Dear design office,

We hire out film equipment and train camera crews. We want a hand-guided, counterbalanced camera arm on a rolling stand, for studio work and dry days outdoors. There is often no power where it stands. We'd take 30 a year.

It carries a head and camera of 5 to 25 kg together; 13 kg is our everyday rig. The head should reach 2.1 m from the stand's centre, and the lens should cover heights from 0.6 to 2.7 m. The operator must be able to push straight in by 1.2 m at one height, with the camera staying level by itself. Let go, the arm stays where it is. Parked, it holds against a 20 N nudge at the camera. People do haul on the grip, so allow 250 N there. One person must be able to change cameras without the arm flying up.

With the everyday rig and its weights, the whole thing may weigh 250 kg at most. It has to roll through our 1.2 m loading door, and stand level on floors that are out by 20 mm. We'd like it to stay up when tilted 10 degrees in any direction.

The arm must lift off its stand and fit our dollies, which have the 80 mm Euro mount. Our fluid heads have flat bases up to 80 mm across with a 3/8-16 thread. We own cast-iron weight plates with 31 mm holes, up to 330 mm across, and want to use those.

A jobbing machine shop will build it. They have no moulds or casting patterns, and one fitter puts each arm together.

Regards,
Hire and training department

**Design reasoning**

**What the shots ask for**

A 25 kg camera at 2.1 m is 250 N × 2.1 m = 525 N m about the column. No hand can hold that, and there is no power for motors, so the arm must balance in every pose and need only friction brakes. Three other cases size the parts: 250 N on the grip, the 20 N nudge while parked, and the minutes when the camera is off and the balance is gone.

**Pushing straight in needs an elbow**

A single boom swings the lens on an arc. A telescopic boom can push in, but 1.2 m of travel shifts its balance by 250 N × 1.2 m = 300 N m. Two links do it: 980 mm from shoulder to elbow, and 1140 mm on to the wrist. At the least bend, 20 degrees, the wrist is 2.09 m from the shoulder, and a 310 mm swivelling offset arm brings the head to 2.4 m. With the upper arm upright, the wrist comes in at shoulder height to 0.58 m, a push of 1.5 m. The links lie side by side, so they can fold past each other.

**One stack of plates for both links**

Each link could have its own weights. Behind the elbow, 390 mm out, the everyday 13 kg needs 13 × 1140/390 = 38 kg. The 51 kg then hanging at the elbow needs another 51 × 980/335 = 149 kg at the tail, which takes the rig from about 200 to 350 kg and breaks the mass limit.

Instead, two tie rods keep a frame on the tail parallel to the forearm, and the plates hang on that frame. The tail is 335 mm long and the plates' bar sits 390 mm out. Since 335/980 = 390/1140, one stack balances both links, at 2.9 kg of plates per kilogram of camera. A 200 mm tail would raise the roughly 100 kg hanging there to 167 kg, and the rig to about 267 kg.

One rod would lose its grip at dead centre. The two cranks are 318 mm long and 93 degrees apart, so one always has at least 220 mm of lever. The forearm's moment is about 400 N m, so a rod carries up to 400/0.318 = 1.26 kN while both share it, or 400/0.22 = 1.8 kN alone.

The 30 mm steel bar stands out 162 mm for the everyday plates. It draws out to 220 mm for the 77 kg or so that balance 25 kg and what is left of the arm's own weight.

**Level by chain**

One parallel rod along each link could also level the camera, but the forearm swings through 140 degrees. At best a 105 mm crank would end 20 degrees from dead centre. The camera's 250 N × 310 mm = 78 N m would then load the rod with 78/(0.105 × sin 20°) = 2.2 kN. A second rod on each link would cure that, but makes four rods and eight more bearings. A chain on equal 52-tooth sprockets needs 78/0.105 = 0.74 kN at every angle. One chain runs from a fixed sprocket at the shoulder to a double idler at the elbow, and one from there to the wrist. The straight runs are 6 mm rods. At 500 N of pretension the slack run keeps about 130 N.

Hauling on the grip with the forearm on its stop is harder: 250 N × 1.14 m = 285 N m, or 2.7 kN in the upper chain, and 3.4 kN with the camera's share. This size of chain breaks at about 8 kN.

**Links and elbow**

The upper arm is 110 × 60 × 4 mm box section in 6061-T6. About 45 kg hangs at its end, so it sees 430 N m at the shoulder. There the hub's 72 mm bore leaves a section modulus of 32,900 mm³, so the stress is 13 MPa. The forearm is 90 × 65 × 3 mm.

The rods run outside the upper arm, and the forearm lies on its other side. So their cranks form a triangle on the elbow axle, which a bridge and two 8 mm stays join to the forearm, round the upper arm's end. The bridge carries 400 N m/218 mm = 1.8 kN. Dowels take this force, and screws hold the joints shut.

**Bearings on an overhung arm**

All the weights hang on one side of the turret. At full load about 2 kN and 330 N m reach the turret's face. Two 6007 bearings, 47 mm between centres, take up to 4.5 kN each at the shoulder and, with the rods' pull, an estimated 6.5 kN at the tail, against a static rating near 10 kN. The same pair serves tail, elbow and wrist, so one set of spacers and retainers does for all.

Pan runs on two 32007 X tapered roller bearings. The spindle sees some 0.4 kN m, or 95 MPa where its 35 mm bearing seat begins. Hauling on the highest grip, 1.8 m above, adds 250 N × 1.8 m = 0.45 kN m and makes it 202 MPa; C45 yields at about 300 MPa. A peel shim sets these bearings, so the fitter can tighten the screw fully.

**Parking and loading**

At 2.4 m, 20 N is 48 N m on the pan. A slit band closes on an 80 mm drum there. Cable calipers grip a disc at the shoulder and the wrist sprocket, and one lever works both. The short cable goes under the forearm. The long one passes through the hollow elbow axle and then a rigid guide pipe of 25 mm radius, where a loose sheath would meet the tie rods. The offset arm has friction washers under a 470 N spring, good for about 8 N m if friction is 0.3; the nudge needs 6.2.

Brakes are for a balanced arm only. For loading, two 10 mm plungers pin the upper arm at +75 degrees and the forearm at -75. The full camera then acts on the elbow at only 1140 × cos 75° = 295 mm, as the chains carry the offset arm's moment. Polyurethane buffers end the travels of both links.

**A stand for a 1.2 m door**

Three legs stand on any floor. Two fixed wheels and a castor measure 1.12 m across the direction of travel, which leaves about 38 mm a side. Screw feet stand 515 mm from the centre and go 25 mm below the wheels. The column ends in an 80 mm Euro spigot, and the arm's socket clamps on it. The doorway is paid for in stability.

**Thirty a year without moulds**

Tubes are sawn, plates laser-cut, axles turned and housings milled. Cast housings would need patterns. Welding would soften 6061-T6 beside the bearings, so the milled heads have tongues that are bonded and screwed into the tubes. Each head takes both bearings in one bore, from one side, so they line up. The base is mild steel, welded and powder-coated. Two small nylon parts are sintered from powder. Bearings, chains, calipers, wheels, foot pads and plungers are bought.

**Building and service**

The order is stand, turret, shoulder axle, upper arm, forearm, triangle and stays, rods, weight frame, wrist, then chains, brakes and cables. The sheath inside the upper arm is laid in earlier, before that arm's heads are bonded. The fitter adjusts and doesn't match parts: rod sleeves turn on a 1 mm thread, chains have tensioners, and cables have adjusters. A new brake wire pushes through the old sheaths.

**Check against the brief**

- Payload 5 to 25 kg: balance met by geometry, with about 19 to 77 kg of plates; the small remaining error depends on plate sizes. Whether friction holds that error when the arm is let go is to be tested; if not, it needs smaller plates.
- Reach: met, 2.4 m. Lens height: met, 0.49 to 3.1 m. Push-in: met, 1.5 m.
- Level camera: met by the equal sprockets; stretch under load to be tested. The stays' slip-fit dowels may allow some 2 mm at the wrist, which the weight takes up.
- 20 N nudge: to be tested, since it rests on friction.
- 250 N on the grip: strength met in the upper chain and the pan spindle, as worked above; links, bearings and stops must be worked out for it before release. Stability missed, as below.
- Camera change by one person: met with both plungers in, as the shoulder's pin carries 250 N × 549/68 = 2.0 kN, or 26 MPa; the cable brakes don't replace them.
- Mass: met, an estimated 200 kg with the everyday rig, which leaves 50 kg for the outriggers named below.
- Door: met, with the arm turned to point along the way it rolls. Floors out by 20 mm: met, 25 mm.
- Euro mount, head thread and plates: met, with an 80 mm socket, 3/8-16 on a 92 mm seat, and 13 mm between a 330 mm plate and the frame. Without plates and camera the arm is still an estimated 100 kg, so moving it to a dolly takes a hoist or several people. What load and overhang the dollies bear must be asked of the buyer.
- Dry outdoor use: to be tested. Most of the ball bearings are sealed, but the chains need oil.
- Thirty a year, no moulds, one fitter: met by the processes and adjusters chosen, with a hoist for the weight frame and its block, an estimated 57 kg.
- 10 degrees of tilt: missed. At full load the centre of mass can lie 170 mm off the column, and the tipping line is at 257 mm. At a height near 0.8 m that gives about 6 degrees. A 250 N pull toward the weights, on a grip above about 0.85 m, can tip it too. So the weights are panned over a leg for loading, the feet go down no further than needed, and above 15 kg each leg gets a 20 kg sandbag, for an estimated 10 degrees. Against that pull the three bags add only 600 N × 0.257 m = 154 N m, or 0.6 m of grip height. A falling rig can hurt the crew, so before release the screw feet must go on separate outriggers, pinned to the legs once the rig is through the door, that reach past the wheels far enough for 10 degrees and for 250 N at the highest grip, with every payload. They aren't drawn yet, and will add mass and take up floor.

design.py (build123d, millimetres) builds the pieces and their assembly, and ends with product, the parts list, where each made piece names the folder of its shop programs. Its other words: bodies: what moves as one, the first standing still; joins: how the copies of a body hold; joints: a tree, each at 0 in the pose drawn; stops: copies that meet at the end of a range; loops: pins that close a linkage; couples: gears, screws, belts and cables; cables: drawn only; order: each copy with the way it comes from, and how far; show: about six seconds of the product at work; comes_out: pulls right out; yearly: how many are made in a year; spec: the ratings, loads, sizes and flows of such a product; drives: what moves each axis; tools: tool points with their payload. Part 1 of 4:

FILE: design.py
"""Nutron: a hand-guided, counterbalanced two-link camera arm on its three-legged base."""

from functools import cache
from math import asin, cos, degrees, hypot, pi, radians, sin, tan

from build123d import *


# ---------------------------------------------------------------- skeleton
# In the arm's frames X runs along the link, Y across it, Z along the joint axes toward the weights.
PAN, SHOULDER_HEIGHT, ARM_BACK = -51, 1005, 10  # the arm's frames lie ARM_BACK behind the pan axis
UPPER_LENGTH, FORE_LENGTH, TAIL_LENGTH = 980, 1140, 335
UPPER_ANGLE, FORE_ANGLE = 36, -57  # from level
UPPER_TRAVEL, FORE_TRAVEL = (-12, 105), (-99, 41)  # from level; with both links at their top the weights clear the legs
ELBOW_BEND = (20, 160)  # from straight
UPPER_LOADING, FORE_LOADING = 75, -75  # the links are pinned here, with head and weights close to the column
CRANK_ALONG, CRANK_ACROSS = 230, 220
CRANKS = [(-CRANK_ALONG, CRANK_ACROSS), (CRANK_ALONG, CRANK_ACROSS)]
SWIVEL_ANGLE, SWIVEL_TRAVEL = 24, (-45, 142)  # from the arm's plane
HEAD_PAN, HEAD_TILT = -100, 20

# ---------------------------------------------------------------- standard sizes
PITCH = {4: 0.7, 5: 0.8, 6: 1, 8: 1.25, 10: 1.5, 12: 1.75, 16: 2, 20: 2.5, 24: 3}
CLEARANCE = {4: 4.5, 5: 5.5, 6: 6.6, 8: 9, 10: 11, 12: 13.5, 16: 17.5}
CAP_HEAD = {4: 7, 5: 8.5, 6: 10, 8: 13, 10: 16, 12: 18}
COUNTERBORE = {5: 10, 6: 11, 8: 15, 10: 18}
BUTTON_HEAD = {4: (7.6, 2.2), 5: (9.5, 2.75), 6: (10.5, 3.3), 8: (14, 4.4)}
HEX_HEAD = {8: (13, 5.3), 16: (24, 10)}
SUNK_HEAD = 2.24
RIVET_NUT, RIVET_HEAD = {4: (6, 8), 6: (9, 11)}, 1.5  # hole, and length behind the wall
EDGE, SLIP, BOND = 0.5, 0.04, 0.3  # lead-in chamfer; play of a sliding fit or for retaining compound; play for epoxy on a raw tube

# ---------------------------------------------------------------- base
LEG_ANGLES = {"left": 180, "right": -60, "rear": 60}
LEG_WIDE, LEG_HIGH, LEG_WALL, LEG_CORNER = 75, 100, 4, 8
LEG_BOTTOM, LEG_START, LEG_END, REAR_END, LEG_MITRE = 60, 65, 632, 695, 30
LEG_TOP = LEG_BOTTOM + LEG_HIGH
LEG_BOLTS, FOOT_AT = (125, 235), 515
BOSS_D, BUSH_D, BUSH_BORE, PLUG_D, WELD_GAP, WELD_CHAMFER = 32, 30, 23, 24, 0.4, 3
NOTCH_START, NOTCH_TOP, SKIRT_BOTTOM = 562, 107, 97
REAR_NOTCH_START, REAR_NOTCH_TOP = 540, 128
CHEEK, FORK_GAP, WHEEL_D, WHEEL_WIDE = 5, 46, 90, 36
WHEEL_AT = LEG_END - FORK_GAP / 2 / cos(radians(LEG_MITRE))
CASTOR_AT, CASTOR_TRAIL, CASTOR_TURN, CASTOR_PLATE, CASTOR_CROWN = 645, 30, -15, 8, 12
STAR, STAR_REACH, STAR_LOBE = 10, 272, (140, 72)
PAD_D, PAD_HIGH, FOOT_NECK, FOOT_TOP, TOMMY_AT, TOMMY_D, TOMMY_LONG = 90, 22, 163, 178, 170, 8, 190
KNOB_D, TOMMY_HOLE = 26, 8.1
FOOT_LIFT, FOOT_COLLAR, DRIVE_AT, DRIVE_HEX, DRIVE_SOCKET, DRIVE_PLAY = 25, 5, 122, 12, 30, 0.2
BUSH_THREAD = DRIVE_AT - FOOT_COLLAR - FOOT_LIFT - LEG_BOTTOM
BALL_D, BALL_AT, STUD_SEAT, STUD_LONG = 16, 13, 28, 13
COLUMN_D, COLUMN_WALL, COLUMN_LID, COLUMN_TOP, COLUMN_SCREWS = 160, 4, 14, 745, 50
COLUMN_FOOT = LEG_TOP + STAR
EURO_D, EURO_FLANGE, EURO_HIGH, EURO_BORE, EURO_SCREWS, EURO_SEAT = 80, 13, 55, 40, 27, 18  # Euro mount, 80 mm
GROOVE_D, GROOVE_WIDE, GROOVE_AT = 74, 9, 32  # for the safety screw

# ---------------------------------------------------------------- turret
SOCKET_BOTTOM, SOCKET_D, SOCKET_HIGH = COLUMN_TOP + EURO_FLANGE + 1, 110, 55
SOCKET_DEEP = COLUMN_TOP + EURO_HIGH - SOCKET_BOTTOM
EAR_REACH, EAR_WIDE, EAR_ANGLE, EAR_SCREW, EAR_SEAT, SLIT = 60, 48, -45, (49, 26), 20, 2
CROSS_SLIT, CROSS_SAW, CROSS_SWEEP, DECK_STEP = 1.5, 80, 80, 1
CROSS_PATH = (EURO_D + CROSS_SAW) / 2 - 2
SAFETY_SCREW = Plane((0, 0, COLUMN_TOP + GROOVE_AT - SOCKET_BOTTOM), z_dir=(-1, 0, 0)).location
SPINDLE_BOTTOM = SOCKET_BOTTOM + SOCKET_HIGH
SPINDLE_FOOT, SPINDLE_PILOT, SPINDLE_SCREWS, SPINDLE_SEAT, BRAKE_D, BRAKE_PLAY = 33, 30, 30, 18, 80, 0.4
DRUM_GROOVE_D, DRUM_GROOVE_WIDE, DRUM_GROOVE_AT = 76, 4, 12
RING_D, RING_HIGH, RING_PLATE, RING_SCREWS, RING_ANGLE = 110, 16, 8, 37.5, 120
RING_EAR, RING_EAR_WIDE, RING_LEVER, RING_SLIT = 68, 54, 59, 3
RING_PILOT, RING_RECESS, RING_SPIGOT = 96, 2, 1.8
RING_LUG, RING_LUG_WIDE, RING_LUG_ANGLE, RING_ANCHOR = 64, 40, -100, (54, 10)
TURRET_BOTTOM = SPINDLE_BOTTOM + SPINDLE_FOOT + 1 + RING_PLATE
BARREL_D, FORK_START, FORK_FLOOR = 89, 74, 92
FORK_WIDE, FORK_SLOT, FORK_BULGE, FORK_OVER = 84, 50, 96, 50
CUP_WIDE, CONE_PROUD, CUP_SHOULDER, PAN_SPACER, PAN_WASHER = 14, 4, 58, 50, 8  # two 32007 X tapered roller bearings, back to back
PAN_BEARINGS, PAN_SHIM_D = TURRET_BOTTOM - RING_RECESS, 34  # the lower cup stands out of the turret, and centres the retainer

# ---------------------------------------------------------------- joints: two 6007 bearings on a hollow 35 mm axle
AXLE_D, SEAT_D, BEARING_WIDE, BEARING_GAP = 35, 62, 14, 33
BEARING_STACK = 2 * BEARING_WIDE + BEARING_GAP
INNER_SHOULDER, OUTER_SHOULDER, AXLE_BORE = 42, 56, 22
HUB_D, HUB_FLANGE_D, HUB_FLANGE, HUB_SCREWS, RETAINER = 72, 96, 4, 42, 3
CAP_D, CAP_THICK, CAP_BOSS, CAP_PINS, ELBOW_PINS = 66, 4, 4, 25, 30
CAP_THREAD, CAP_PITCH, CAP_THREAD_LONG = 26, 1.5, 16
PRELOAD, PIN_PLAY = 0.04, 0.1  # an inner spacer is this much shorter than its outer one; play of a bonded pin
PRESS = 0.03  # a hole that grips a dowel is reamed this much under size
DRAW = 1.5  # an axle ends this far inside its last ring, so that the cap clamps the rings
NIP = 0.3  # the outer rings stand this far out of their housing, so that the retainer springs onto them
SEAT_DEEP = BEARING_STACK - NIP

# ---------------------------------------------------------------- arms
UPPER_HIGH, UPPER_WALL, UPPER_FAR, UPPER_NEAR, TAIL_NECK, TAIL_NOSE = 110, 4, 110, 170, 58, 85
UPPER_START = TAIL_NECK - TAIL_LENGTH
FORE_HIGH, FORE_WALL, FORE_FAR, FORE_NEAR, FORE_START = 90, 3, -10, 55, -112
UPPER_WIDE, FORE_WIDE, TUBE_CORNER = UPPER_NEAR - UPPER_FAR, FORE_NEAR - FORE_FAR, 2
ELBOW_HEAD_R, ELBOW_DRUM, ELBOW_NECK, WRIST_HEAD_R, WRIST_NECK, TONGUE_END, TONGUE_FLOOR = 80, 52, 58, 62, 43, 138, 12
TONGUE_RELIEF, TONGUE_SEAT, TONGUE_PLAY = 10.5, 0.1, 1.2  # the bond line on the screwed side, and the play in all, for an extruded bore
TONGUE_CHAMFER, TONGUE_CORNER = 2, 4
UPPER_MIDDLE, FORE_MIDDLE = UPPER_FAR + UPPER_WIDE / 2, FORE_FAR + FORE_WIDE / 2
UPPER_HOUSINGS, FORE_HOUSING = UPPER_FAR - HUB_FLANGE, FORE_FAR - HUB_FLANGE
UPPER_BEARINGS, FORE_BEARINGS, WRIST_BEARINGS = UPPER_HOUSINGS - NIP, FORE_HOUSING - NIP, FORE_FAR - NIP
CABLE_D, CABLE_HOLE, UPPER_CABLE_OUT, UPPER_CABLE_IN = 4, 10, 227, 888
CLIPS, CLIP_ACROSS, CLIP_HIGH = (160, 380, 600, 820), -28, 4.5
PORT_SLOPE, PORT_HOLE, PORT_HOLE_AT, PORT_PLATE, PORT_BOSS, PORT_SCREWS = 35, 14, -3, 4, (10, 30), [(-20, -11), (20, -11)]
PIPE_WALL, PIPE_BEND, PIPE_ASIDE, PIPE_TOP, PIPE_LEG = 0.6, 25, 5, 201, 10  # the brake wire's guide from the elbow axle to the port, under the rods' sweep
FERRULE_D, FERRULE_SOCKET, FERRULE_WEB, FERRULE_AT, WIRE_D = 5.5, 8, 1, 4, 1.6
FERRULE_LONG = 2 * FERRULE_SOCKET + FERRULE_WEB

# ---------------------------------------------------------------- end stops and loading locks
STOP_R, STOP_D, STOP_HIGH, STOP_PITCH, STOP_SEAT, TRACK_WIDE = 64, 20, 22, 20, 12.5, 23
STOP_PLATE, STOP_RING_D, STOP_RING_SCREWS = 8, 168, (56, 38)
CROSS_BOLTS = [(x, side * y) for x, y in ((50, 32), (69, 24)) for side in (1, -1)]
BUFFER_D, BUFFER_BORE, BUFFER_HIGH = 30, 10, 20
ELBOW_STOP_R, ELBOW_STOP_LONG, ELBOW_STOP_SUNK = (64, 100), 60, 30  # behind and before the tail's axle
PLUNGER_D, PLUNGER_PITCH, PLUNGER_LONG, PLUNGER_PIN, PLUNGER_STROKE, PLUNGER_HOLE = 20, 1.5, 26, 10, 12, 10.2
SHOULDER_LOCK_R, TAIL_LOCK_R, TAIL_LUG, TAIL_LUG_WIDE = 68, 125, 16, 36  # the elbow's pin runs outside both tracks, so it can only drop into its own hole

# ---------------------------------------------------------------- levelling chains, 1/2 x 1/8 inch (ISO 606 081), and brakes
TEETH, CHAIN_PITCH, ROLLER_D, SPROCKET = 52, 12.7, 7.75, 3
PITCH_R = CHAIN_PITCH / 2 / sin(pi / TEETH)
TIP_R, RING_BORE, RING_BOLTS = 108.5, 168, 91
UPPER_LEADS, FORE_LEADS = (17, 17), (17, 21)  # links of straight chain that run onto the sprockets as the arm falls, and as it rises
UPPER_CHAIN, FORE_CHAIN = 98, 68
CARRIER_D, CARRIER_SCREWS, ROTOR_D, ROTOR_AT = 196, 29, 203, 75
GUIDE_D, CARRIER_DOWEL, CARRIER_DOWEL_LONG, CARRIER_DOWEL_SUNK = 228, 8, 60, 15
TENSIONER_D, TENSIONER_LONG, TENSIONER_AT, TENSIONER_NUT, CHAIN_ROD = 9, 24, 6, 3.2, 6
DRUM_RING_TURN = FORE_ANGLE - UPPER_ANGLE + 2 * 360 / TEETH  # puts the forearm's chain in mesh, and the two rings' screws between each other
GUARD, GUARD_INNER, GUARD_OUTER = 3, 90, 122
CALIPER_NOSE, CALIPER_BOLTS, CALIPER_SLOT, CALIPER_HIGH, CALIPER_SEAT = 86, (126, 21), 10, 32, 25
SHOULDER_CALIPER = 140
CALIPER_BASE = ROTOR_AT + SPROCKET / 2 + CALIPER_SLOT
BRACKET_BOLTS = [(-130, -28), (-130, 28)]
LEVER_AT, LEVER_SCREWS = (FORE_LENGTH - 180, 20), [(12, -22), (32, -22)]
LEVER_PULL, LEVER_SWING, CALIPER_PULL = 30, 24, 48  # the radii at which the wires are hooked, and the lever's stroke
SLOTS, SLOT_INNER, SLOT_OUTER, SPOKE, WRIST_FLANGE_D, WRIST_BOLTS = 64, 53, 88, 2.4, 104, 41

# ---------------------------------------------------------------- pantograph
TRIANGLE_AT, TRIANGLE, TRIANGLE_BAR, TRIANGLE_HUB, TRIANGLE_BLEND = 173, 12, 32, 60, 25
COVER_D, COVER, COVER_SCREWS, COVER_ROOM = 70, 5, 27, 10
PIN_D, PIN_SEAT, PIN_BEARING, PIN_SHOULDER, PIN_BODY = 17, 40, 12, 23, 26  # 6203 bearings in the rods' eyes
CRANK_BEARING = 17.5  # double-row 3203 bearings bear the overhung crank pins
CRANK_PROUD = (CRANK_BEARING - TRIANGLE) / 2
LIGHT_SEAT, LIGHT_WIDE, LIGHT_SHOULDER = 55, 10, 40  # 6907 bearing
THRUST_RING = TRIANGLE_AT - UPPER_BEARINGS - BEARING_STACK
BRIDGE_BOTTOM, BRIDGE_THICK, BRIDGE_DEEP, BRIDGE_HALF, BRIDGE_PITCH, BRIDGE_STEP, BRIDGE_LUG, BRIDGE_SUNK = 205, 26, 20, 192, 60, 21, 24, 6.5
BRIDGE_DOWEL, BRIDGE_DOWEL_AT, BRIDGE_DOWEL_SUNK = 6, 168, 8
BRIDGE_DOWEL_HOLE, BRIDGE_DOWEL_SLOT = BRIDGE_DOWEL_SUNK + 1, (7, BRIDGE_DOWEL + SLIP)  # in the triangle
STAY, STAY_ANGLE, STAY_FEET = 8, 45, (-72, 384)
STAY_WINDOW, STAY_WINDOW_CORNER, CHAIN_SAG = (34, 20), 8, 1  # room for the chain's tensioner
FOOT_HIGH, FOOT_BOLTS = 22, [(-8, 43), (27, 41), (14, 16)]
SLEEVE_NUT_D, SLEEVE_NUT_HEAD = 14, (18, 3)
STAY_TOP_HOLES, STAY_TOP_DOWEL = [(7.5, BRIDGE_BOTTOM + BRIDGE_THICK * k / 4) for k in (1, 3)], (17, BRIDGE_BOTTOM + BRIDGE_THICK / 2)
STAY_FOOT_HOLES, STAY_FOOT_DOWELS = ([(along, (FORE_HIGH + FOOT_HIGH) / 2) for along in pair] for pair in ((179, 197), (163, 213)))
FOOT_DOWEL, DOWEL_LONG = 8, 20
DOWEL_SLIP = 0.03  # a stay slips over its foot's dowels, in holes that are reamed this much over size
STAY_DOWEL_HOLE = DOWEL_LONG - STAY + 1
ROD_AT, ROD_D, ROD_BORE, SLEEVE_OD, SLEEVE_BORE = 225, 30, 26, 35, 31
SLEEVES, ROD_OVERLAP, PLUG_HEAD, PLUG_FLAT, PLUG_SPIGOT = (68, 496), (20, 120), 16, 15, 22
PLUG_THREAD, PLUG_PITCH, PLUG_GAP = 32, 1, 1
CRANK_TOP = ROD_AT - PLUG_FLAT - TRIANGLE_AT + CRANK_PROUD
EYE_R, EYE_NECK, EYE_SPIGOT, PIN_WASHER = 25, 36, 30, 6
COLLAR_D, COLLAR_HALF, COLLAR_SEAT, LOCK_HOLE = 44, 16, 18.5, 6.1
FRAME_AT, FRAME, FRAME_BAR, FRAME_BACK = 243, 15, 36, -212
FRAME_BOLTS = [(-195, -2), (-135, -2), (-75, -2), (-195, 60), (-195, 122)]
BLOCK_HELD, TAIL_SPACER_D = FRAME_BOLTS[1::3], 60
LUG, LUG_BOLTS = 3, [(30, -19), (48, -17), (64, -21)]
BAR_AT = -390  # on the frame's X axis, in line with wrist and shoulder, so that any stack of plates balances in every pose
BLOCK, BLOCK_ENDS, BLOCK_SIDES, HAND_HOLD = 60, (-292, -15), (-192, 146), 22
BLOCK_NOSE = (30, -82)
BLOCK_TONGUE = (-122, 30)  # tongue and pockets offset the cranks, rods and stays, which all lie on one side
BLOCK_POCKETS, POCKET_TOP, POCKET_DEEP = [(-284, -205, 64), (-185, -110, 84)], 138, 52  # back, front and lower side of each
BAR_D, BAR_OUT = 30, 162  # for weight plates with a 31 mm hole
BAR_FULL, BAR_PLAY, BAR_NOSE = 220, 0.2, 30  # drawn out to its second hole, the bar takes the plates for the full load
PLATES = {"15 kg": (326, 36, 145, 7), "10 kg": (260, 31, 106, 7), "2.5 kg": (156, 23, 60, 7)}

# ---------------------------------------------------------------- wrist and offset arm
PLATFORM_FACE, PLATFORM_PLATE, PLATFORM_WIDE, PLATFORM_TOP, PLATFORM_UNDER = -20, 28, 80, 41, 4
PLATFORM_SEAT, WRIST_BORE, WRIST_PITCH, WRIST_NUT = 30, 16, 1.5, (52, 9)  # KM 7 lock nut, M35 x 1.5
SWIVEL_AT, CLAMP_SCREWS, CLAMP_DEEP, CLAMP_GAP = -130, 29, 26, 0.5
KEY_WIDE, KEY_HIGH, KEY_LONG, KEY_SUNK = 8, 7, 20, 4  # DIN 6885 A 8 x 7 x 20
KEYWAY_TOP, PLATFORM_POCKET = PLATFORM_SEAT / 2 - KEY_SUNK + KEY_HIGH + 0.3, 20
SWIVEL_PIN, SWIVEL_DISC, SWIVEL_PLATE, FRICTION, SWIVEL_SEAT = 30, 84, 4, 2, 10
SWIVEL_STOP_R, SWIVEL_STOP_D, SWIVEL_STOP_GROOVE, SWIVEL_BUSH = 52, 8, 7, (34, 30)
DOG_D, DOG_LONG, DOG_AT, DOG_ANGLES, DOG_PLAY = 4, 3, 20, (0, 60), 0.2  # ISO 4028 M6 x 16
DOG_SLIDE, DRAG_SCREW, DRAG_THREAD = 3, 80, 18
SPRING_D, SPRING_BORE, SPRING_FREE, SPRING_FITTED = 15.5, 8.5, 25, 21  # ISO 10243 die spring, 470 N as fitted
OFFSET_LENGTH, OFFSET_THICK, OFFSET_WIDE, OFFSET_END_R, OFFSET_WALL, OFFSET_DECK, OFFSET_FLOOR = 310, 36, 84, 65, 7, 10, 5
OFFSET_BOTTOM = PLATFORM_TOP + SWIVEL_PLATE + FRICTION
HANDLE_D, HANDLE_LONG, SEAT_THICK, HEAD_SEAT_D, TIE_HOLE = 25, 118, 5, 92, 20
HANDLE_FLANGE_D, HANDLE_FLANGE, HANDLE_SCREWS, HANDLE_BORE = 52, SWIVEL_SEAT - PLATFORM_UNDER, 20, 16.5
TILT_HEIGHT, CRADLE_TOP, LENS_AXIS, CAMERA_SCREW = 115, 62, 170, -66

UP = (Align.CENTER, Align.CENTER, Align.MIN)
DOWN = (Align.CENTER, Align.CENTER, Align.MAX)
FLIP, ALONG_X = Rot(180, 0, 0), Rot(0, 90, 0)


# ================================================================ sketches and holes that many pieces share
def polar(r, angle):
    return r * cos(radians(angle)), r * sin(radians(angle))


def circle_of(r, count, start=0):
    return [polar(r, start + 360 * k / count) for k in range(count)]


def at_height(points, z):
    return [(x, y, z) for x, y in points]


def from_behind(points, z):
    return [Pos(x, y, z) * FLIP for x, y in points]


def half_section(*steps, edge=EDGE):
    """The sketch to revolve about Z, from (diameter, z) corners. Outside corners get the lead-in chamfer."""
    points = [Vector(d / 2, z) for d, z in steps]
    turn = sum(a.cross(b).Z for a, b in zip(points, points[1:] + points[:1]))
    corners = []
    for before, p, after in zip(points[-1:] + points[:-1], points, points[1:] + points[:1]):
        a, b = (p - before).normalized(), (after - p).normalized()
        square_outside = a.cross(b).Z * turn > 0 and abs(a.dot(b)) < 0.01 and p.X > 0
        corners += [p - a * edge, p + b * edge] if square_outside and edge else [p]
    with BuildSketch(Plane.XZ) as section:
        Polygon(*[(p.X, p.Y) for p in (corners if turn > 0 else corners[::-1])], align=None)
    return section.sketch


def outline(*corners):
    """A polygon from (x, y) or (x, y, corner radius)."""
    turn = sum(a[0] * b[1] - a[1] * b[0] for a, b in zip(corners, corners[1:] + corners[:1]))
    with BuildSketch() as shape:
        Polygon(*[c[:2] for c in (corners if turn > 0 else corners[::-1])], align=None)
        for x, y, r in (c for c in corners if len(c) == 3):
            fillet(shape.vertices().sort_by_distance((x, y, 0))[0], r)
    return shape.sketch


def relief(d, pitch):
    """Diameter of the run-out groove of a male thread."""
    return round(d - 1.5 * pitch, 1)


def drilled(d, depth):
    Cylinder(d / 2, depth, align=DOWN, mode=Mode.SUBTRACT)


def tapped(d, depth):
    """A blind thread, with the core hole that runs on under it."""
    drilled(d, depth)
    drilled(d - PITCH[d], depth + 2 * PITCH[d])


def seated(d, depth):
    """A bore that fits, with its lead-in."""
    drilled(d, depth)
    Cone(d / 2, d / 2 + EDGE, EDGE, align=DOWN, mode=Mode.SUBTRACT)


def counterbored(d, depth, sunk):
    drilled(CLEARANCE[d], depth)
    drilled(COUNTERBORE[d], sunk)


def countersunk(d, depth):
    drilled(CLEARANCE[d], depth)
    Cone(d / 2, SUNK_HEAD * d / 2, (SUNK_HEAD - 1) * d / 2, align=DOWN, mode=Mode.SUBTRACT)


def rivet_hole(d, wall):
    hole = RIVET_NUT[d][0]
    drilled(hole, wall)
    Cone(hole / 2, hole / 2 + RIVET_HEAD, RIVET_HEAD, align=DOWN, mode=Mode.SUBTRACT)


def box_section(wide, high, wall, corner, plane):
    with BuildSketch(plane) as section:
        RectangleRounded(wide, high, corner)
        if corner > wall:
            RectangleRounded(wide - 2 * wall, high - 2 * wall, corner - wall, mode=Mode.SUBTRACT)
        else:
            Rectangle(wide - 2 * wall, high - 2 * wall, mode=Mode.SUBTRACT)
    return section.sketch


def arc_slot(r, start, end, wide):
    with BuildSketch() as slot:
        SlotArc(Edge.make_circle(r, start_angle=start, end_angle=end), wide)
    return slot.sketch


def make_ring(bore, d, long, edge=EDGE):
    with BuildPart() as ring:
        revolve(half_section((bore, 0), (d, 0), (d, long), (bore, long), edge=edge), Axis.Z)
    return ring.part


# ================================================================ base
def leg_tube(end):
    with BuildPart() as tube:
        extrude(box_section(LEG_WIDE, LEG_HIGH, LEG_WALL, LEG_CORNER, Plane.YZ.offset(LEG_START)), end - LEG_START)
        with Locations(*[(x, 0, LEG_HIGH / 2) for x in LEG_BOLTS]):
            drilled(BOSS_D + WELD_GAP, LEG_HIGH)
        with Locations(*[Pos(x, 0) * side * Pos(0, 0, LEG_HIGH / 2) for x in LEG_BOLTS for side in (Pos(), FLIP)]):
            r = (BOSS_D + WELD_GAP) / 2
            Cone(r, r + WELD_CHAMFER, WELD_CHAMFER, align=DOWN, mode=Mode.SUBTRACT)  # the weld is dressed flush under the star
        with Locations((FOOT_AT, 0, LEG_HIGH / 2)):
            drilled(BUSH_D + WELD_GAP, LEG_HIGH)
    return tube.part


def make_front_leg(side):
    """The end is mitred so that both fixed wheels run parallel to the rear leg."""
    middle, slant, over = LEG_BOTTOM + LEG_HIGH / 2, side * tan(radians(LEG_MITRE)), LEG_WIDE
    inner_cheek = LEG_END - (FORK_GAP + CHEEK) / cos(radians(LEG_MITRE))
    with BuildPart() as leg:
        add(leg_tube(LEG_END + over))
        extrude(outline((LEG_END - slant * over, -over), (LEG_END + 2 * over, -over), (LEG_END + 2 * over, over), (LEG_END + slant * over, over)), LEG_HIGH, both=True, mode=Mode.SUBTRACT)
        with Locations((NOTCH_START, 0, SKIRT_BOTTOM - middle)):
            Box(2 * over, over, LEG_HIGH, align=(Align.MIN, Align.CENTER, Align.MAX), mode=Mode.SUBTRACT)
        # window beside the inner cheek, for the spanner
        with Locations((NOTCH_START, side * LEG_WIDE / 2, NOTCH_TOP - middle)):
            Box(inner_cheek + abs(slant) * (LEG_WIDE / 2 - LEG_WALL) - NOTCH_START, 4 * LEG_WALL, LEG_HIGH, align=(Align.MIN, Align.CENTER, Align.MAX), mode=Mode.SUBTRACT)
        with Locations((WHEEL_AT, 0, LEG_HIGH / 2)):
            drilled(PLUG_D, LEG_WALL)
    return leg.part


def make_left_leg():
    return make_front_leg(1)


def make_right_leg():
    return make_front_leg(-1)


def make_rear_leg():
    with BuildPart() as leg:
        add(leg_tube(REAR_END))
        with Locations((REAR_NOTCH_START, 0, REAR_NOTCH_TOP - LEG_BOTTOM - LEG_HIGH / 2)):
            Box(REAR_END, LEG_WIDE, LEG_HIGH, align=(Align.MIN, Align.CENTER, Align.MAX), mode=Mode.SUBTRACT)
        with Locations((CASTOR_AT, 0, LEG_HIGH / 2)):
            drilled(PLUG_D, LEG_WALL)
    return leg.part


def make_cheek(wide, top, corner, from_wheel):
    """One side of a wheel's fork; the origin lies on the axle."""
    shift = from_wheel * tan(radians(LEG_MITRE))
    axle, left, right = WHEEL_D / 2, shift - wide / 2, shift + wide / 2
    with BuildPart() as cheek:
        extrude(outline((left, top - axle, corner), (left, SKIRT_BOTTOM - axle), (-11, -12, 9), (9, -12, 9), (right, SKIRT_BOTTOM - axle), (right, top - axle, corner)), CHEEK)
        with Locations((0, 0, CHEEK)):
            drilled(CLEARANCE[8], CHEEK)
    return cheek.part


def make_outer_cheek():
    return make_cheek(86, LEG_TOP, LEG_CORNER, FORK_GAP / 2)


def make_inner_cheek():
    return make_cheek(74, LEG_TOP - LEG_WALL, LEG_CORNER, (FORK_GAP + CHEEK) / 2)


def make_rear_end_plate():
    with BuildPart() as plate:
        high, half = LEG_TOP - REAR_NOTCH_TOP + CASTOR_PLATE, LEG_WIDE / 2
        extrude(outline((-half, 0), (half, 0), (half, high, LEG_CORNER), (-half, high, LEG_CORNER)), CHEEK)
    return plate.part


def make_castor_plate():
    with BuildPart() as plate:
        Box(2 * (REAR_END - CASTOR_AT), LEG_WIDE, CASTOR_PLATE, align=DOWN)
        drilled(CLEARANCE[12], CASTOR_PLATE)
    return plate.part


def make_leg_boss():
    """Welded through the leg, it takes one screw from each star"""
    with BuildPart() as boss:
        Cylinder(BOSS_D / 2, LEG_HIGH, align=UP)
        with Locations((0, 0, LEG_HIGH)):
            tapped(16, 26)
        with Locations(FLIP):
            tapped(12, 24)
    return boss.part


def make_foot_bush():
    with BuildPart() as bush:
        revolve(half_section((20, 0), (BUSH_D, 0), (BUSH_D, LEG_HIGH), (BUSH_BORE, LEG_HIGH), (BUSH_BORE, BUSH_THREAD), (20, BUSH_THREAD), edge=0), Axis.Z)
    return bush.part


def star_outline():
    (x, y), half = STAR_LOBE, LEG_WIDE / 2
    arm = [(x, -y, 22), (x + 8, -half, 10), (STAR_REACH, -half, 25), (STAR_REACH, half, 25), (x + 8, half, 10), (x, y, 22)]
    return outline(*[(*tuple(Vector(px, py).rotate(Axis.Z, angle))[:2], r) for angle in sorted(LEG_ANGLES.values()) for px, py, r in arm])


STAR_BOLTS = [polar(r, angle) for angle in LEG_ANGLES.values() for r in LEG_BOLTS]


def make_top_star():
    with BuildPart() as star:
        extrude(star_outline(), STAR)
        with Locations(*at_height(STAR_BOLTS, STAR)):
            drilled(CLEARANCE[16], STAR)
        with Locations(*at_height(circle_of(COLUMN_SCREWS, 6, 30), STAR)):
            drilled(CLEARANCE[10], STAR)
    return star.part


def make_bottom_star():
    with BuildPart() as star:
        extrude(star_outline(), STAR)
        with Locations(*from_behind(STAR_BOLTS, 0)):
            countersunk(12, STAR)
    return star.part


def drive_hexagon(across, long):
    with BuildSketch(Plane.XY.offset(DRIVE_AT)) as hexagon:
        RegularPolygon(across / 2, 6, major_radius=False)
    return extrude(hexagon.sketch, long, mode=Mode.PRIVATE)


def turned_foot_spindle():
    """Its collar meets the bush's thread when the foot is right down"""
    groove, stem, collar, under = relief(20, 2.5), 14.2, BUSH_BORE - 0.5, DRIVE_AT - FOOT_COLLAR
    with BuildPart() as spindle:
        revolve(half_section((0, STUD_SEAT), (17, STUD_SEAT), (20, STUD_SEAT + 1.5), (20, under - 5), (groove, under - 5), (groove, under), (collar, under),
                             (collar, DRIVE_AT), (stem, DRIVE_AT), (stem, LEG_TOP - 1.5), (stem - 3, LEG_TOP), (0, LEG_TOP), edge=0), Axis.Z)
        with Locations(Pos(0, 0, STUD_SEAT) * FLIP):
            tapped(10, STUD_LONG + 3)
    return spindle.part


def make_foot_spindle():
    """Its hexagon slides in the key, so the foot goes down while the key stays on the leg"""
    drive = drive_hexagon(DRIVE_HEX, LEG_TOP - DRIVE_AT)
    with BuildPart() as flats:
        with Locations((0, 0, DRIVE_AT)):
            Cylinder(BUSH_BORE / 2, LEG_TOP - DRIVE_AT, align=UP)
        add(drive, mode=Mode.SUBTRACT)
    with BuildPart() as spindle:
        add(turned_foot_spindle())
        add(flats.part, mode=Mode.SUBTRACT)
    return spindle.part


def turned_foot_key():
    pilot, stem = 12.5, BUSH_BORE - 0.5
    with BuildPart() as key:
        revolve(half_section((pilot, DRIVE_AT), (stem, DRIVE_AT), (stem, FOOT_NECK), (KNOB_D, FOOT_NECK), (KNOB_D, FOOT_TOP), (pilot, FOOT_TOP)), Axis.Z)
    return key.part


def make_foot_key():
    socket = drive_hexagon(DRIVE_HEX + DRIVE_PLAY, DRIVE_SOCKET)
    with BuildPart() as key:
        add(turned_foot_key())
        add(socket, mode=Mode.SUBTRACT)
        with Locations((0, 0, FOOT_TOP)):
            drilled(15, FOOT_TOP - DRIVE_AT - DRIVE_SOCKET)  # the broach runs out here
        with Locations((0, 0, TOMMY_AT)):
            Cylinder(TOMMY_HOLE / 2, KNOB_D, rotation=(0, 90, 0), mode=Mode.SUBTRACT)
    return key.part


def make_tommy_bar():
    with BuildPart() as bar:
        Cylinder(TOMMY_D / 2, TOMMY_LONG)
    return bar.part


COLUMN_LONG = COLUMN_TOP - COLUMN_FOOT - 2 * COLUMN_LID


def make_column_tube():
    return make_ring(COLUMN_D - 2 * COLUMN_WALL, COLUMN_D, COLUMN_LONG, edge=0)


def make_column_end(d, high, screws, thread):
    with BuildPart() as end:
        seat = COLUMN_D + 1
        revolve(half_section((EURO_BORE, 0), (d, 0), (d, high), (seat, high), (seat, COLUMN_LID), (EURO_BORE, COLUMN_LID)), Axis.Z)
        with Locations(*at_height(circle_of(screws, 6, 30), COLUMN_LID)):
            drilled(thread, COLUMN_LID)
    return end.part


def make_column_foot():
    return make_column_end(168, 34, COLUMN_SCREWS, 10)


def make_column_cap():
    return make_column_end(166, 22, EURO_SCREWS, 8)


def make_euro_spigot():
    with BuildPart() as spigot:
        d, pilot = EURO_D - SLIP, EURO_BORE - SLIP
        revolve(half_section((25, -4), (pilot, -4), (pilot, 0), (86, 0), (86, EURO_FLANGE), (d, EURO_FLANGE), (d, EURO_HIGH), (25, EURO_HIGH)), Axis.Z)
        with Locations(*at_height(circle_of(EURO_SCREWS, 6, 30), EURO_HIGH)):
            counterbored(8, EURO_HIGH, EURO_HIGH - EURO_SEAT)
        with BuildSketch(Plane.XY.offset(GROOVE_AT)):
            Circle(EURO_D)
            Circle(GROOVE_D / 2, mode=Mode.SUBTRACT)
        extrude(amount=GROOVE_WIDE / 2, both=True, mode=Mode.SUBTRACT)
    return spigot.part


# ================================================================ turret
def make_euro_socket():
    """Its deck rests on the spigot. A cross slit frees both jaws from the deck, so that the lever's screw can draw them shut."""
    x, z = EAR_SCREW
    with BuildPart() as socket:
        with BuildSketch() as plan:
            Circle(SOCKET_D / 2)
            with Locations((EAR_REACH / 2, 0)):
                RectangleRounded(EAR_REACH, EAR_WIDE, 3)
            fillet(plan.vertices().filter_by(lambda v: abs(v.center().length - SOCKET_D / 2) < 0.01 and abs(abs(v.Y) - EAR_WIDE / 2) < 0.01), 8.5)
        extrude(amount=SOCKET_DEEP)
        with BuildSketch():
            add(plan.sketch)
            offset(amount=-DECK_STEP)
        extrude(amount=SOCKET_HIGH)
        with Locations(FLIP):
            seated(EURO_D, SOCKET_DEEP)
        with Locations((0, 0, SOCKET_HIGH)):
            seated(SPINDLE_PILOT, SOCKET_HIGH)
        with Locations(*at_height(circle_of(SPINDLE_SCREWS, 6, 30), SOCKET_HIGH)):
            drilled(8, SOCKET_HIGH - SOCKET_DEEP)
        with Locations((EURO_D / 2 - 1, 0, 0)):
            Box(EAR_REACH, SLIT, SOCKET_HIGH, align=(Align.MIN, Align.CENTER, Align.MIN), mode=Mode.SUBTRACT)
        extrude(Pos(0, 0, SOCKET_DEEP) * arc_slot(CROSS_PATH, -CROSS_SWEEP, CROSS_SWEEP, CROSS_SAW), -CROSS_SLIT, mode=Mode.SUBTRACT)
        with Locations(SAFETY_SCREW * Pos(0, 0, SOCKET_D / 2)):
            drilled(8, SOCKET_D / 2)
        with Locations(Plane((x, EAR_WIDE, z), z_dir=(0, 1, 0))):
            drilled(8, 2 * EAR_WIDE)
            drilled(CLEARANCE[8], EAR_WIDE)
            drilled(EAR_SEAT, EAR_WIDE / 2)
    return socket.part


PAN_STACK = 2 * CUP_WIDE + PAN_SPACER
RING_ANCHORS = [tuple(Vector(RING_ANCHOR[0], side * RING_ANCHOR[1]).rotate(Axis.Z, RING_LUG_ANGLE))[:2] for side in (1, -1)]


def make_pan_spindle():
    """Its foot is the drum of the pan brake. The washer seats on its end, over the shim that sets the bearings."""
    seat, pilot, drum = PAN_BEARINGS - CONE_PROUD - SPINDLE_BOTTOM, SPINDLE_PILOT - SLIP, BRAKE_D - BRAKE_PLAY
    top = seat + PAN_STACK + 2 * CONE_PROUD - DRAW
    with BuildPart() as spindle:
        revolve(half_section((0, -4), (pilot, -4), (pilot, 0), (drum, 0), (drum, SPINDLE_FOOT), (INNER_SHOULDER, SPINDLE_FOOT), (INNER_SHOULDER, seat), (AXLE_D, seat), (AXLE_D, top), (0, top)), Axis.Z)
        with Locations(*at_height(circle_of(SPINDLE_SCREWS, 6, 30), SPINDLE_FOOT)):
            counterbored(8, SPINDLE_FOOT, SPINDLE_FOOT - SPINDLE_SEAT)
        with Locations((0, 0, top)):
            tapped(10, 22)
        with BuildSketch(Plane.XY.offset(DRUM_GROOVE_AT)):
            Circle(BRAKE_D)
            Circle(DRUM_GROOVE_D / 2, mode=Mode.SUBTRACT)
        extrude(amount=DRUM_GROOVE_WIDE / 2, both=True, mode=Mode.SUBTRACT)
    return spindle.part


def ring_plan(*lugs):
    """A disc with lugs, each given as (angle, reach, width)."""
    with BuildSketch() as plan:
        Circle(RING_D / 2)
        for angle, reach, wide in lugs:
            with Locations(Rot(0, 0, angle) * Pos(reach / 2, 0)):
                RectangleRounded(reach, wide, 3)
        fillet(plan.vertices().filter_by(lambda v: abs(v.center().length - RING_D / 2) < 0.01 and abs(v.Y) > 1), 6.5)
    return plan.sketch


def make_pan_retainer():
    """Shuts the pan bearings in, and anchors the brake ring. One recess fits the lower cup, the other the ring's spigot; Z points down."""
    with BuildPart() as retainer:
        extrude(ring_plan((RING_LUG_ANGLE, RING_LUG, RING_LUG_WIDE)), -RING_PLATE)
        drilled(CUP_SHOULDER, RING_PLATE)
        seated(RING_PILOT, RING_RECESS)
        with Locations(Pos(0, 0, -RING_PLATE) * FLIP):
            seated(SEAT_D + SLIP, RING_RECESS)
        with Locations(*at_height(circle_of(RING_SCREWS, 6), -RING_RECESS)):
            countersunk(5, RING_PLATE)
        with Locations(*RING_ANCHORS):
            drilled(8, RING_PLATE)
    return retainer.part


def make_brake_ring():
    """A slit band that the pan lever draws shut on the spindle's foot. Open, it stands clear all round, centred by its spigot; Z points down."""
    with BuildPart() as ring:
        extrude(ring_plan((0, RING_EAR, RING_EAR_WIDE), (RING_LUG_ANGLE, RING_LUG, RING_LUG_WIDE)), RING_HIGH)
        Cylinder((RING_PILOT - SLIP) / 2, RING_SPIGOT, align=DOWN)
        with Locations((0, 0, RING_HIGH)):
            seated(BRAKE_D, RING_HIGH + RING_SPIGOT)
            with Locations(*RING_ANCHORS):
                counterbored(8, RING_HIGH, RING_HIGH / 2)
        Box(RING_EAR, RING_SLIT, 2 * RING_HIGH, align=(Align.MIN, Align.CENTER, Align.CENTER), mode=Mode.SUBTRACT)
        with Locations(Plane((RING_LEVER, RING_EAR_WIDE / 2, RING_HIGH / 2), z_dir=(0, 1, 0))):
            drilled(8, RING_EAR_WIDE)
            drilled(CLEARANCE[8], RING_EAR_WIDE / 2)
    return ring.part


def make_turret():
    axis, half = SHOULDER_HEIGHT - TURRET_BOTTOM, FORK_WIDE / 2
    with BuildPart() as turret:
        with BuildSketch(Plane.XZ):
            with BuildLine():
                Polyline((-half, axis - FORK_OVER), (-half, FORK_START), (half, FORK_START), (half, axis - FORK_OVER))
                ThreePointArc((half, axis - FORK_OVER), (FORK_BULGE / 2, axis), (half, axis + FORK_OVER))
                Line((half, axis + FORK_OVER), (-half, axis + FORK_OVER))
                ThreePointArc((-half, axis + FORK_OVER), (-FORK_BULGE / 2, axis), (-half, axis - FORK_OVER))
            make_face()
        extrude(amount=half, both=True)
        Cylinder(BARREL_D / 2, FORK_START, align=UP)
        with BuildSketch(Plane.YZ):
            with Locations((0, FORK_FLOOR)):
                RectangleRounded(FORK_SLOT, axis, 10.5, align=(Align.CENTER, Align.MIN))
        extrude(amount=FORK_BULGE, both=True, mode=Mode.SUBTRACT)
        with Locations(FLIP):
            seated(SEAT_D, PAN_STACK - RING_RECESS)
            drilled(CUP_SHOULDER, PAN_STACK + CONE_PROUD)
            drilled(FORK_SLOT - 4, FORK_FLOOR + 10)
        with Locations(*from_behind(circle_of(RING_SCREWS, 6), 0)):
            tapped(5, 16)
        with Locations(Plane.XZ.offset(half) * Pos(0, axis)):
            seated(AXLE_D, FORK_WIDE)
            with PolarLocations(CARRIER_SCREWS, 6):
                drilled(6, half)
            with PolarLocations(CARRIER_SCREWS, 2, 90):
                drilled(CARRIER_DOWEL - PRESS, half)
    return turret.part


def make_pan_washer():
    with BuildPart() as washer:
        revolve(half_section((0, 0), (INNER_SHOULDER, 0), (INNER_SHOULDER, PAN_WASHER), (0, PAN_WASHER)), Axis.Z)
        with Locations((0, 0, PAN_WASHER)):
            countersunk(10, PAN_WASHER)
    return washer.part

# ================================================================ pieces that the joints share
def make_inner_spacer():
    """Drawn against it, the two bearings lose their play. Its collar keeps it in line until the axle comes."""
    bore, collar, top = AXLE_D + 0.2, OUTER_SHOULDER - 0.8, BEARING_GAP - PRELOAD
    start, end = BEARING_GAP / 2 - 5, BEARING_GAP / 2 + 5
    with BuildPart() as spacer:
        revolve(half_section((bore, 0), (INNER_SHOULDER, 0), (INNER_SHOULDER, start), (collar, start), (collar, end), (INNER_SHOULDER, end), (INNER_SHOULDER, top), (bore, top)), Axis.Z)
    return spacer.part


def make_outer_spacer(long=BEARING_GAP):
    return make_ring(OUTER_SHOULDER, SEAT_D - 0.2, long)


def make_pan_outer_spacer():
    return make_outer_spacer(PAN_SPACER)


def make_thrust_ring():
    return make_ring(AXLE_D + 0.2, LIGHT_SHOULDER, THRUST_RING, edge=0.3)


HUB_BOLTS = circle_of(HUB_SCREWS, 4, 45)


def make_hub(wide):
    """A bearing cartridge that is bonded into both walls of an arm tube; the retainer's screws hold it to the far wall"""
    d, long = HUB_D - SLIP, HUB_FLANGE + wide
    with BuildPart() as hub:
        revolve(half_section((SEAT_D, 0), (HUB_FLANGE_D, 0), (HUB_FLANGE_D, HUB_FLANGE), (d, HUB_FLANGE), (d, long), (OUTER_SHOULDER, long), (OUTER_SHOULDER, SEAT_DEEP), (SEAT_D, SEAT_DEEP)), Axis.Z)
        with Locations(*at_height(HUB_BOLTS, HUB_FLANGE)):
            drilled(CLEARANCE[4], HUB_FLANGE)
    return hub.part


def make_upper_hub():
    return make_hub(UPPER_WIDE)


def make_fore_hub():
    return make_hub(FORE_WIDE)


def make_retainer():
    with BuildPart() as retainer:
        with BuildSketch():
            Circle(HUB_FLANGE_D / 2)
            Circle(OUTER_SHOULDER / 2, mode=Mode.SUBTRACT)
            with Locations(*HUB_BOLTS):
                Circle(CLEARANCE[4] / 2, mode=Mode.SUBTRACT)
        extrude(amount=RETAINER)
    return retainer.part


def make_axle_nut(*head, mouth=0):
    """A hollow screw that draws the inner rings together; z = 0 bears on the ring, and a pin spanner turns its flange."""
    groove, top, bore = relief(CAP_THREAD, CAP_PITCH), head[-1][1], 20
    lip = [(bore + 2 * mouth, top), (bore, top - mouth)] if mouth else [(bore, top)]
    with BuildPart() as nut:
        revolve(half_section((bore, -CAP_THREAD_LONG), (CAP_THREAD - 2, -CAP_THREAD_LONG), (CAP_THREAD, 1 - CAP_THREAD_LONG), (CAP_THREAD, -4), (groove, -4), (groove, 0), *head, *lip, edge=0.3), Axis.Z)
        with Locations(*at_height(circle_of(ELBOW_PINS if mouth else CAP_PINS, 4, 45), CAP_BOSS + CAP_THICK)):
            drilled(4, CAP_THICK - 1.5)
    return nut.part


def make_axle_cap():
    return make_axle_nut((INNER_SHOULDER, 0), (INNER_SHOULDER, CAP_BOSS), (CAP_D, CAP_BOSS), (CAP_D, CAP_BOSS + CAP_THICK))


def make_elbow_nut():
    return make_axle_nut((LIGHT_SHOULDER, 0), (LIGHT_SHOULDER, CAP_BOSS), (COVER_D, CAP_BOSS), (COVER_D, 8), (48, 8), (48, 13), mouth=3)


def make_axle(*outside):
    """A hollow axle whose upper end is tapped for the nut."""
    bottom, top = outside[0][1], outside[-1][1]
    with BuildPart() as axle:
        revolve(half_section((AXLE_BORE, bottom), *outside, (AXLE_BORE, top)), Axis.Z)
        with Locations((0, 0, top)):
            drilled(CAP_THREAD, CAP_THREAD_LONG + 2)
            drilled(CAP_THREAD - CAP_PITCH, CAP_THREAD_LONG + 7)
    return axle.part


# ================================================================ end stops: a block or a pin runs in a track that ends in a buffer
STOP_HALF = degrees(asin(STOP_PITCH / 2 / STOP_R))
STOP_BOLTS = [polar(STOP_R, side * STOP_HALF) for side in (1, -1)]


def buffer_angle(r):
    """From a stop's round end to the buffer that it touches."""
    return 2 * degrees(asin((STOP_D + BUFFER_D) / 4 / r))


def track_ends(travel, turned=0):
    reach = STOP_HALF + buffer_angle(STOP_R)
    return travel[0] - reach - turned, travel[1] + reach - turned


def track(r, start, end, buffers):
    with BuildSketch() as plan:
        add(arc_slot(r, start, end, TRACK_WIDE))
        with Locations(*[polar(r, angle) for angle in buffers]):
            Circle((BUFFER_D + PIN_PLAY) / 2)
    return plan.sketch


SHOULDER_TRACK, FORE_TRACK = track_ends(UPPER_TRAVEL), track_ends(FORE_TRAVEL, UPPER_ANGLE)
TAIL_BUFFERS = [180 + ELBOW_BEND[0] - buffer_angle(ELBOW_STOP_R[0]), ELBOW_BEND[1] + buffer_angle(ELBOW_STOP_R[1])]
ELBOW_STOPS = [(-ELBOW_STOP_R[0], 0), (ELBOW_STOP_R[1], 0)]
STOP_RING_BOLTS = [(along * STOP_RING_SCREWS[0], across * STOP_RING_SCREWS[1]) for along in (1, -1) for across in (1, -1)]


def make_stop_block():
    with BuildPart() as block:
        with BuildSketch():
            with Locations((STOP_BOLTS[0][0], 0)):
                SlotCenterToCenter(STOP_PITCH, STOP_D, rotation=90)
        extrude(amount=STOP_HIGH)
        with Locations(*at_height(STOP_BOLTS, STOP_HIGH)):
            counterbored(8, STOP_HIGH, STOP_HIGH - STOP_SEAT)
    return block.part


def make_stop_ring():
    """Carries the upper arm's stop block, covers its track, and has the hole for the shoulder's lock."""
    with BuildPart() as ring:
        Cylinder(STOP_RING_D / 2, STOP_PLATE, align=DOWN)
        drilled(HUB_FLANGE_D + 0.6, STOP_PLATE)
        with Locations(*from_behind(STOP_RING_BOLTS, -STOP_PLATE)):
            countersunk(6, STOP_PLATE)
        with Locations(*STOP_BOLTS):
            drilled(8, STOP_PLATE)
        with Locations(polar(SHOULDER_LOCK_R, 180 - UPPER_LOADING)):
            drilled(PLUNGER_HOLE, STOP_PLATE)
    return ring.part


def make_cross_plate():
    """Carries the forearm's stop block."""
    with BuildPart() as plate:
        extrude(outline((40, -42, 4), (66, -42, 6), (80, -24, 6), (80, 24, 6), (66, 42, 6), (40, 42, 4)), STOP_PLATE)
        with Locations(*at_height(CROSS_BOLTS, STOP_PLATE)):
            countersunk(6, STOP_PLATE)
        with Locations(*at_height(STOP_BOLTS, STOP_PLATE)):
            drilled(8, STOP_PLATE)
    return plate.part


# ================================================================ shoulder
CARRIER_BOLTS, CARRIER_DOWELS, SHOULDER_LOCK = circle_of(CARRIER_SCREWS, 6), circle_of(CARRIER_SCREWS, 2, 90), (-SHOULDER_LOCK_R, 0)
CARRIER_AT = ROTOR_AT + SPROCKET
CARRIER_FACE = UPPER_CHAIN - SPROCKET / 2 - CARRIER_AT
CARRIER_HUB, CARRIER_SEAT = 10, 11


def make_shoulder_axle():
    half, tail, top = FORK_WIDE / 2 + ARM_BACK, AXLE_D - SLIP, UPPER_BEARINGS + BEARING_STACK - DRAW
    with BuildPart() as axle:
        add(make_axle((tail, half - FORK_WIDE), (tail, half), (HUB_D, half), (HUB_D, ROTOR_AT), (INNER_SHOULDER - SLIP, ROTOR_AT), (INNER_SHOULDER - SLIP, UPPER_BEARINGS), (AXLE_D, UPPER_BEARINGS), (AXLE_D, top)))
        with Locations(*at_height(CARRIER_BOLTS, ROTOR_AT)):
            drilled(CLEARANCE[6], ROTOR_AT - half)
        with Locations(*at_height(CARRIER_DOWELS, ROTOR_AT)):
            drilled(CARRIER_DOWEL, ROTOR_AT - half)
    return axle.part


def make_brake_rotor():
    with BuildPart() as rotor:
        with BuildSketch():
            Circle(ROTOR_D / 2)
            Circle(INNER_SHOULDER / 2 + 0.2, mode=Mode.SUBTRACT)
            with Locations(*CARRIER_BOLTS):
                Circle(CLEARANCE[6] / 2, mode=Mode.SUBTRACT)
            with Locations(*CARRIER_DOWELS):
                Circle(CARRIER_DOWEL / 2 + 0.15, mode=Mode.SUBTRACT)
            with Locations(SHOULDER_LOCK):
                Circle(PLUNGER_D / 2 + 0.25, mode=Mode.SUBTRACT)
            with PolarLocations(62, 6, 30):
                Circle(16, mode=Mode.SUBTRACT)
        extrude(amount=SPROCKET)
    return rotor.part


RING_HOLES = circle_of(RING_BOLTS, 12)


def make_sprocket_carrier():
    """Holds the fixed sprocket, the upper arm's buffers and the shoulder's lock. Two dowels key it to the turret."""
    top, pilot, hub = CARRIER_FACE + SPROCKET, RING_BORE - 0.4, 2 * CALIPER_NOSE - 6
    with BuildPart() as carrier:
        revolve(half_section((INNER_SHOULDER, 0), (hub, 0), (hub, CARRIER_HUB), (CARRIER_D, CARRIER_HUB), (CARRIER_D, CARRIER_FACE), (pilot, CARRIER_FACE), (pilot, top), (INNER_SHOULDER, top)), Axis.Z)
        with Locations((0, 0, top)):
            with Locations(*CARRIER_BOLTS):
                counterbored(6, top, top - CARRIER_SEAT)
            with Locations(*CARRIER_DOWELS):
                drilled(CARRIER_DOWEL, top)
            with Locations(SHOULDER_LOCK):
                drilled(PLUNGER_D, top)
        with Locations(*at_height(circle_of(RING_BOLTS, 12, UPPER_ANGLE), CARRIER_FACE)):
            drilled(5, CARRIER_FACE - CARRIER_HUB)
        extrude(track(STOP_R, *SHOULDER_TRACK, SHOULDER_TRACK), top, mode=Mode.SUBTRACT)
    return carrier.part


def toothed_outline(phase):
    """52 teeth; a roller's seat lies at the phase angle."""
    seat, mouth = ROLLER_D / 2 + 0.15, degrees(5.3 / TIP_R)
    with BuildSketch() as wheel:
        with BuildLine():
            for k in range(TEETH):
                angle = phase + 360 * k / TEETH
                centre = Vector(polar(PITCH_R, angle))
                flank_in, root, flank_out = (centre + Vector(polar(seat, angle + a)) for a in (250, 180, 110))
                ThreePointArc(flank_in, root, flank_out)
                Polyline(flank_out, polar(TIP_R, angle + mouth), polar(TIP_R, angle + 360 / TEETH - mouth), Vector(flank_in).rotate(Axis.Z, 360 / TEETH))
        make_face()
    return wheel.sketch


def make_sprocket_ring():
    with BuildPart() as ring:
        with BuildSketch():
            add(toothed_outline(0))
            Circle(RING_BORE / 2, mode=Mode.SUBTRACT)
            with Locations(*RING_HOLES):
                Circle(CLEARANCE[5] / 2, mode=Mode.SUBTRACT)
        extrude(amount=SPROCKET)
    return ring.part


# ================================================================ upper arm
def caliper_bolts(angle=180):
    x, y = CALIPER_BOLTS
    return [tuple(Vector(x, side * y).rotate(Axis.Z, angle))[:2] for side in (1, -1)]


def make_upper_tube():
    """The far face lies at z = 0, the shoulder axis at x = 0."""
    with BuildPart() as tube:
        section = Plane((UPPER_START, 0, UPPER_WIDE / 2), x_dir=(0, 1, 0), z_dir=(1, 0, 0))
        extrude(box_section(UPPER_HIGH, UPPER_WIDE, UPPER_WALL, TUBE_CORNER, section), UPPER_LENGTH - ELBOW_NECK - UPPER_START)
        with Locations(FLIP):
            drilled(HUB_D, UPPER_WIDE)
            with Locations(*HUB_BOLTS):
                rivet_hole(4, UPPER_WALL)
        with Locations(*from_behind(BRACKET_BOLTS + STOP_RING_BOLTS, 0)):
            rivet_hole(6, UPPER_WALL)
        with Locations((ELBOW_STOP_R[1] - TAIL_LENGTH, 0, UPPER_WIDE)):
            drilled(STOP_D + 1, UPPER_WALL)
        with Locations(*at_height([*[(UPPER_LENGTH + x, y) for x, y in caliper_bolts()], *[(x - TAIL_LENGTH, y) for x, y in caliper_bolts(0)]], UPPER_WALL)):
            drilled(CLEARANCE[6], UPPER_WALL)
        with Locations((UPPER_CABLE_IN, 0, UPPER_WIDE)):
            with Locations((PORT_HOLE_AT, 0)):
                drilled(PORT_HOLE, UPPER_WALL)
            with Locations(*PORT_SCREWS):
                drilled(4, UPPER_WALL)
        with Locations(Plane((UPPER_CABLE_OUT, UPPER_HIGH / 2, UPPER_WIDE / 2), z_dir=(0, 1, 0))):
            drilled(CABLE_HOLE, UPPER_WALL)
    return tube.part


def tongue_half(high, wall):
    return (high - TONGUE_PLAY) / 2 - wall


def make_tongue(neck, half, thick):
    """The chamfers lead it in, and clear the radii inside the tube"""
    root = -neck - TONGUE_RELIEF
    with BuildPart() as tongue:
        extrude(outline((root, -half), (root, half), (-TONGUE_END, half, TONGUE_CORNER), (-TONGUE_END, -half, TONGUE_CORNER)), thick)
        chamfer(tongue.edges().filter_by(Plane.XY).filter_by(lambda edge: edge.center().X < root - 1), TONGUE_CHAMFER)
        with Locations((root, 0)):
            Box(TONGUE_RELIEF, 2 * half, thick, align=(Align.MIN, Align.CENTER, Align.MIN))
    return tongue.part


def make_arm_head(neck, high, wall, tube_from, far_gap, *layers):
    """A bearing housing with a tongue that is bonded and screwed into the tube's end. Each layer is a sketch and its thickness; the last is the thickest."""
    thick, half = layers[-1][1], tongue_half(high, wall)
    with BuildPart() as head:
        for plan, amount in layers:
            extrude(plan, amount)
        with Locations((0, 0, tube_from + wall + far_gap)):
            add(make_tongue(neck, half, thick - tube_from - 2 * wall - TONGUE_PLAY))
        with Locations(*[(-neck - TONGUE_RELIEF, side * half, thick) for side in (1, -1)]):
            drilled(2 * TONGUE_RELIEF, thick)  # lets the tube's end seat on the shoulder
        with Locations(FLIP):
            seated(SEAT_D, SEAT_DEEP)
            drilled(OUTER_SHOULDER, thick)
            with Locations(*HUB_BOLTS):
                tapped(4, 12)
    return head.part


def round_end(radius, neck, straight=False):
    with BuildSketch() as plan:
        Circle(radius)
        if straight:
            Rectangle(neck, 2 * radius, align=(Align.MAX, Align.CENTER))
        else:
            split(bisect_by=Plane.YZ.offset(-neck))
    return plan.sketch


def tongue_pocket(neck, inside):
    end, half = -neck - 2 * TONGUE_RELIEF - 3, inside / 2 - 6
    return outline((-TONGUE_END - 10, -half), (end, -half, TONGUE_RELIEF), (end, half, TONGUE_RELIEF), (-TONGUE_END - 10, half))


def make_elbow_head():
    thick, floor = HUB_FLANGE + UPPER_WIDE, HUB_FLANGE + UPPER_WALL + TONGUE_FLOOR
    with BuildPart() as head:
        add(make_arm_head(ELBOW_NECK, UPPER_HIGH, UPPER_WALL, HUB_FLANGE, TONGUE_SEAT, (round_end(ELBOW_HEAD_R, ELBOW_NECK), ELBOW_DRUM), (round_end(UPPER_HIGH / 2, ELBOW_NECK, straight=True), thick)))
        extrude(Pos(0, 0, floor) * tongue_pocket(ELBOW_NECK, UPPER_HIGH - 2 * UPPER_WALL), thick, mode=Mode.SUBTRACT)
        for start, end in ((-116, -50), (-22, 22), (50, 116)):
            extrude(arc_slot(62, start, end, 26), ELBOW_DRUM - 5, mode=Mode.SUBTRACT)
        with Locations(*at_height(caliper_bolts(), floor)):
            drilled(6, floor)
    return head.part
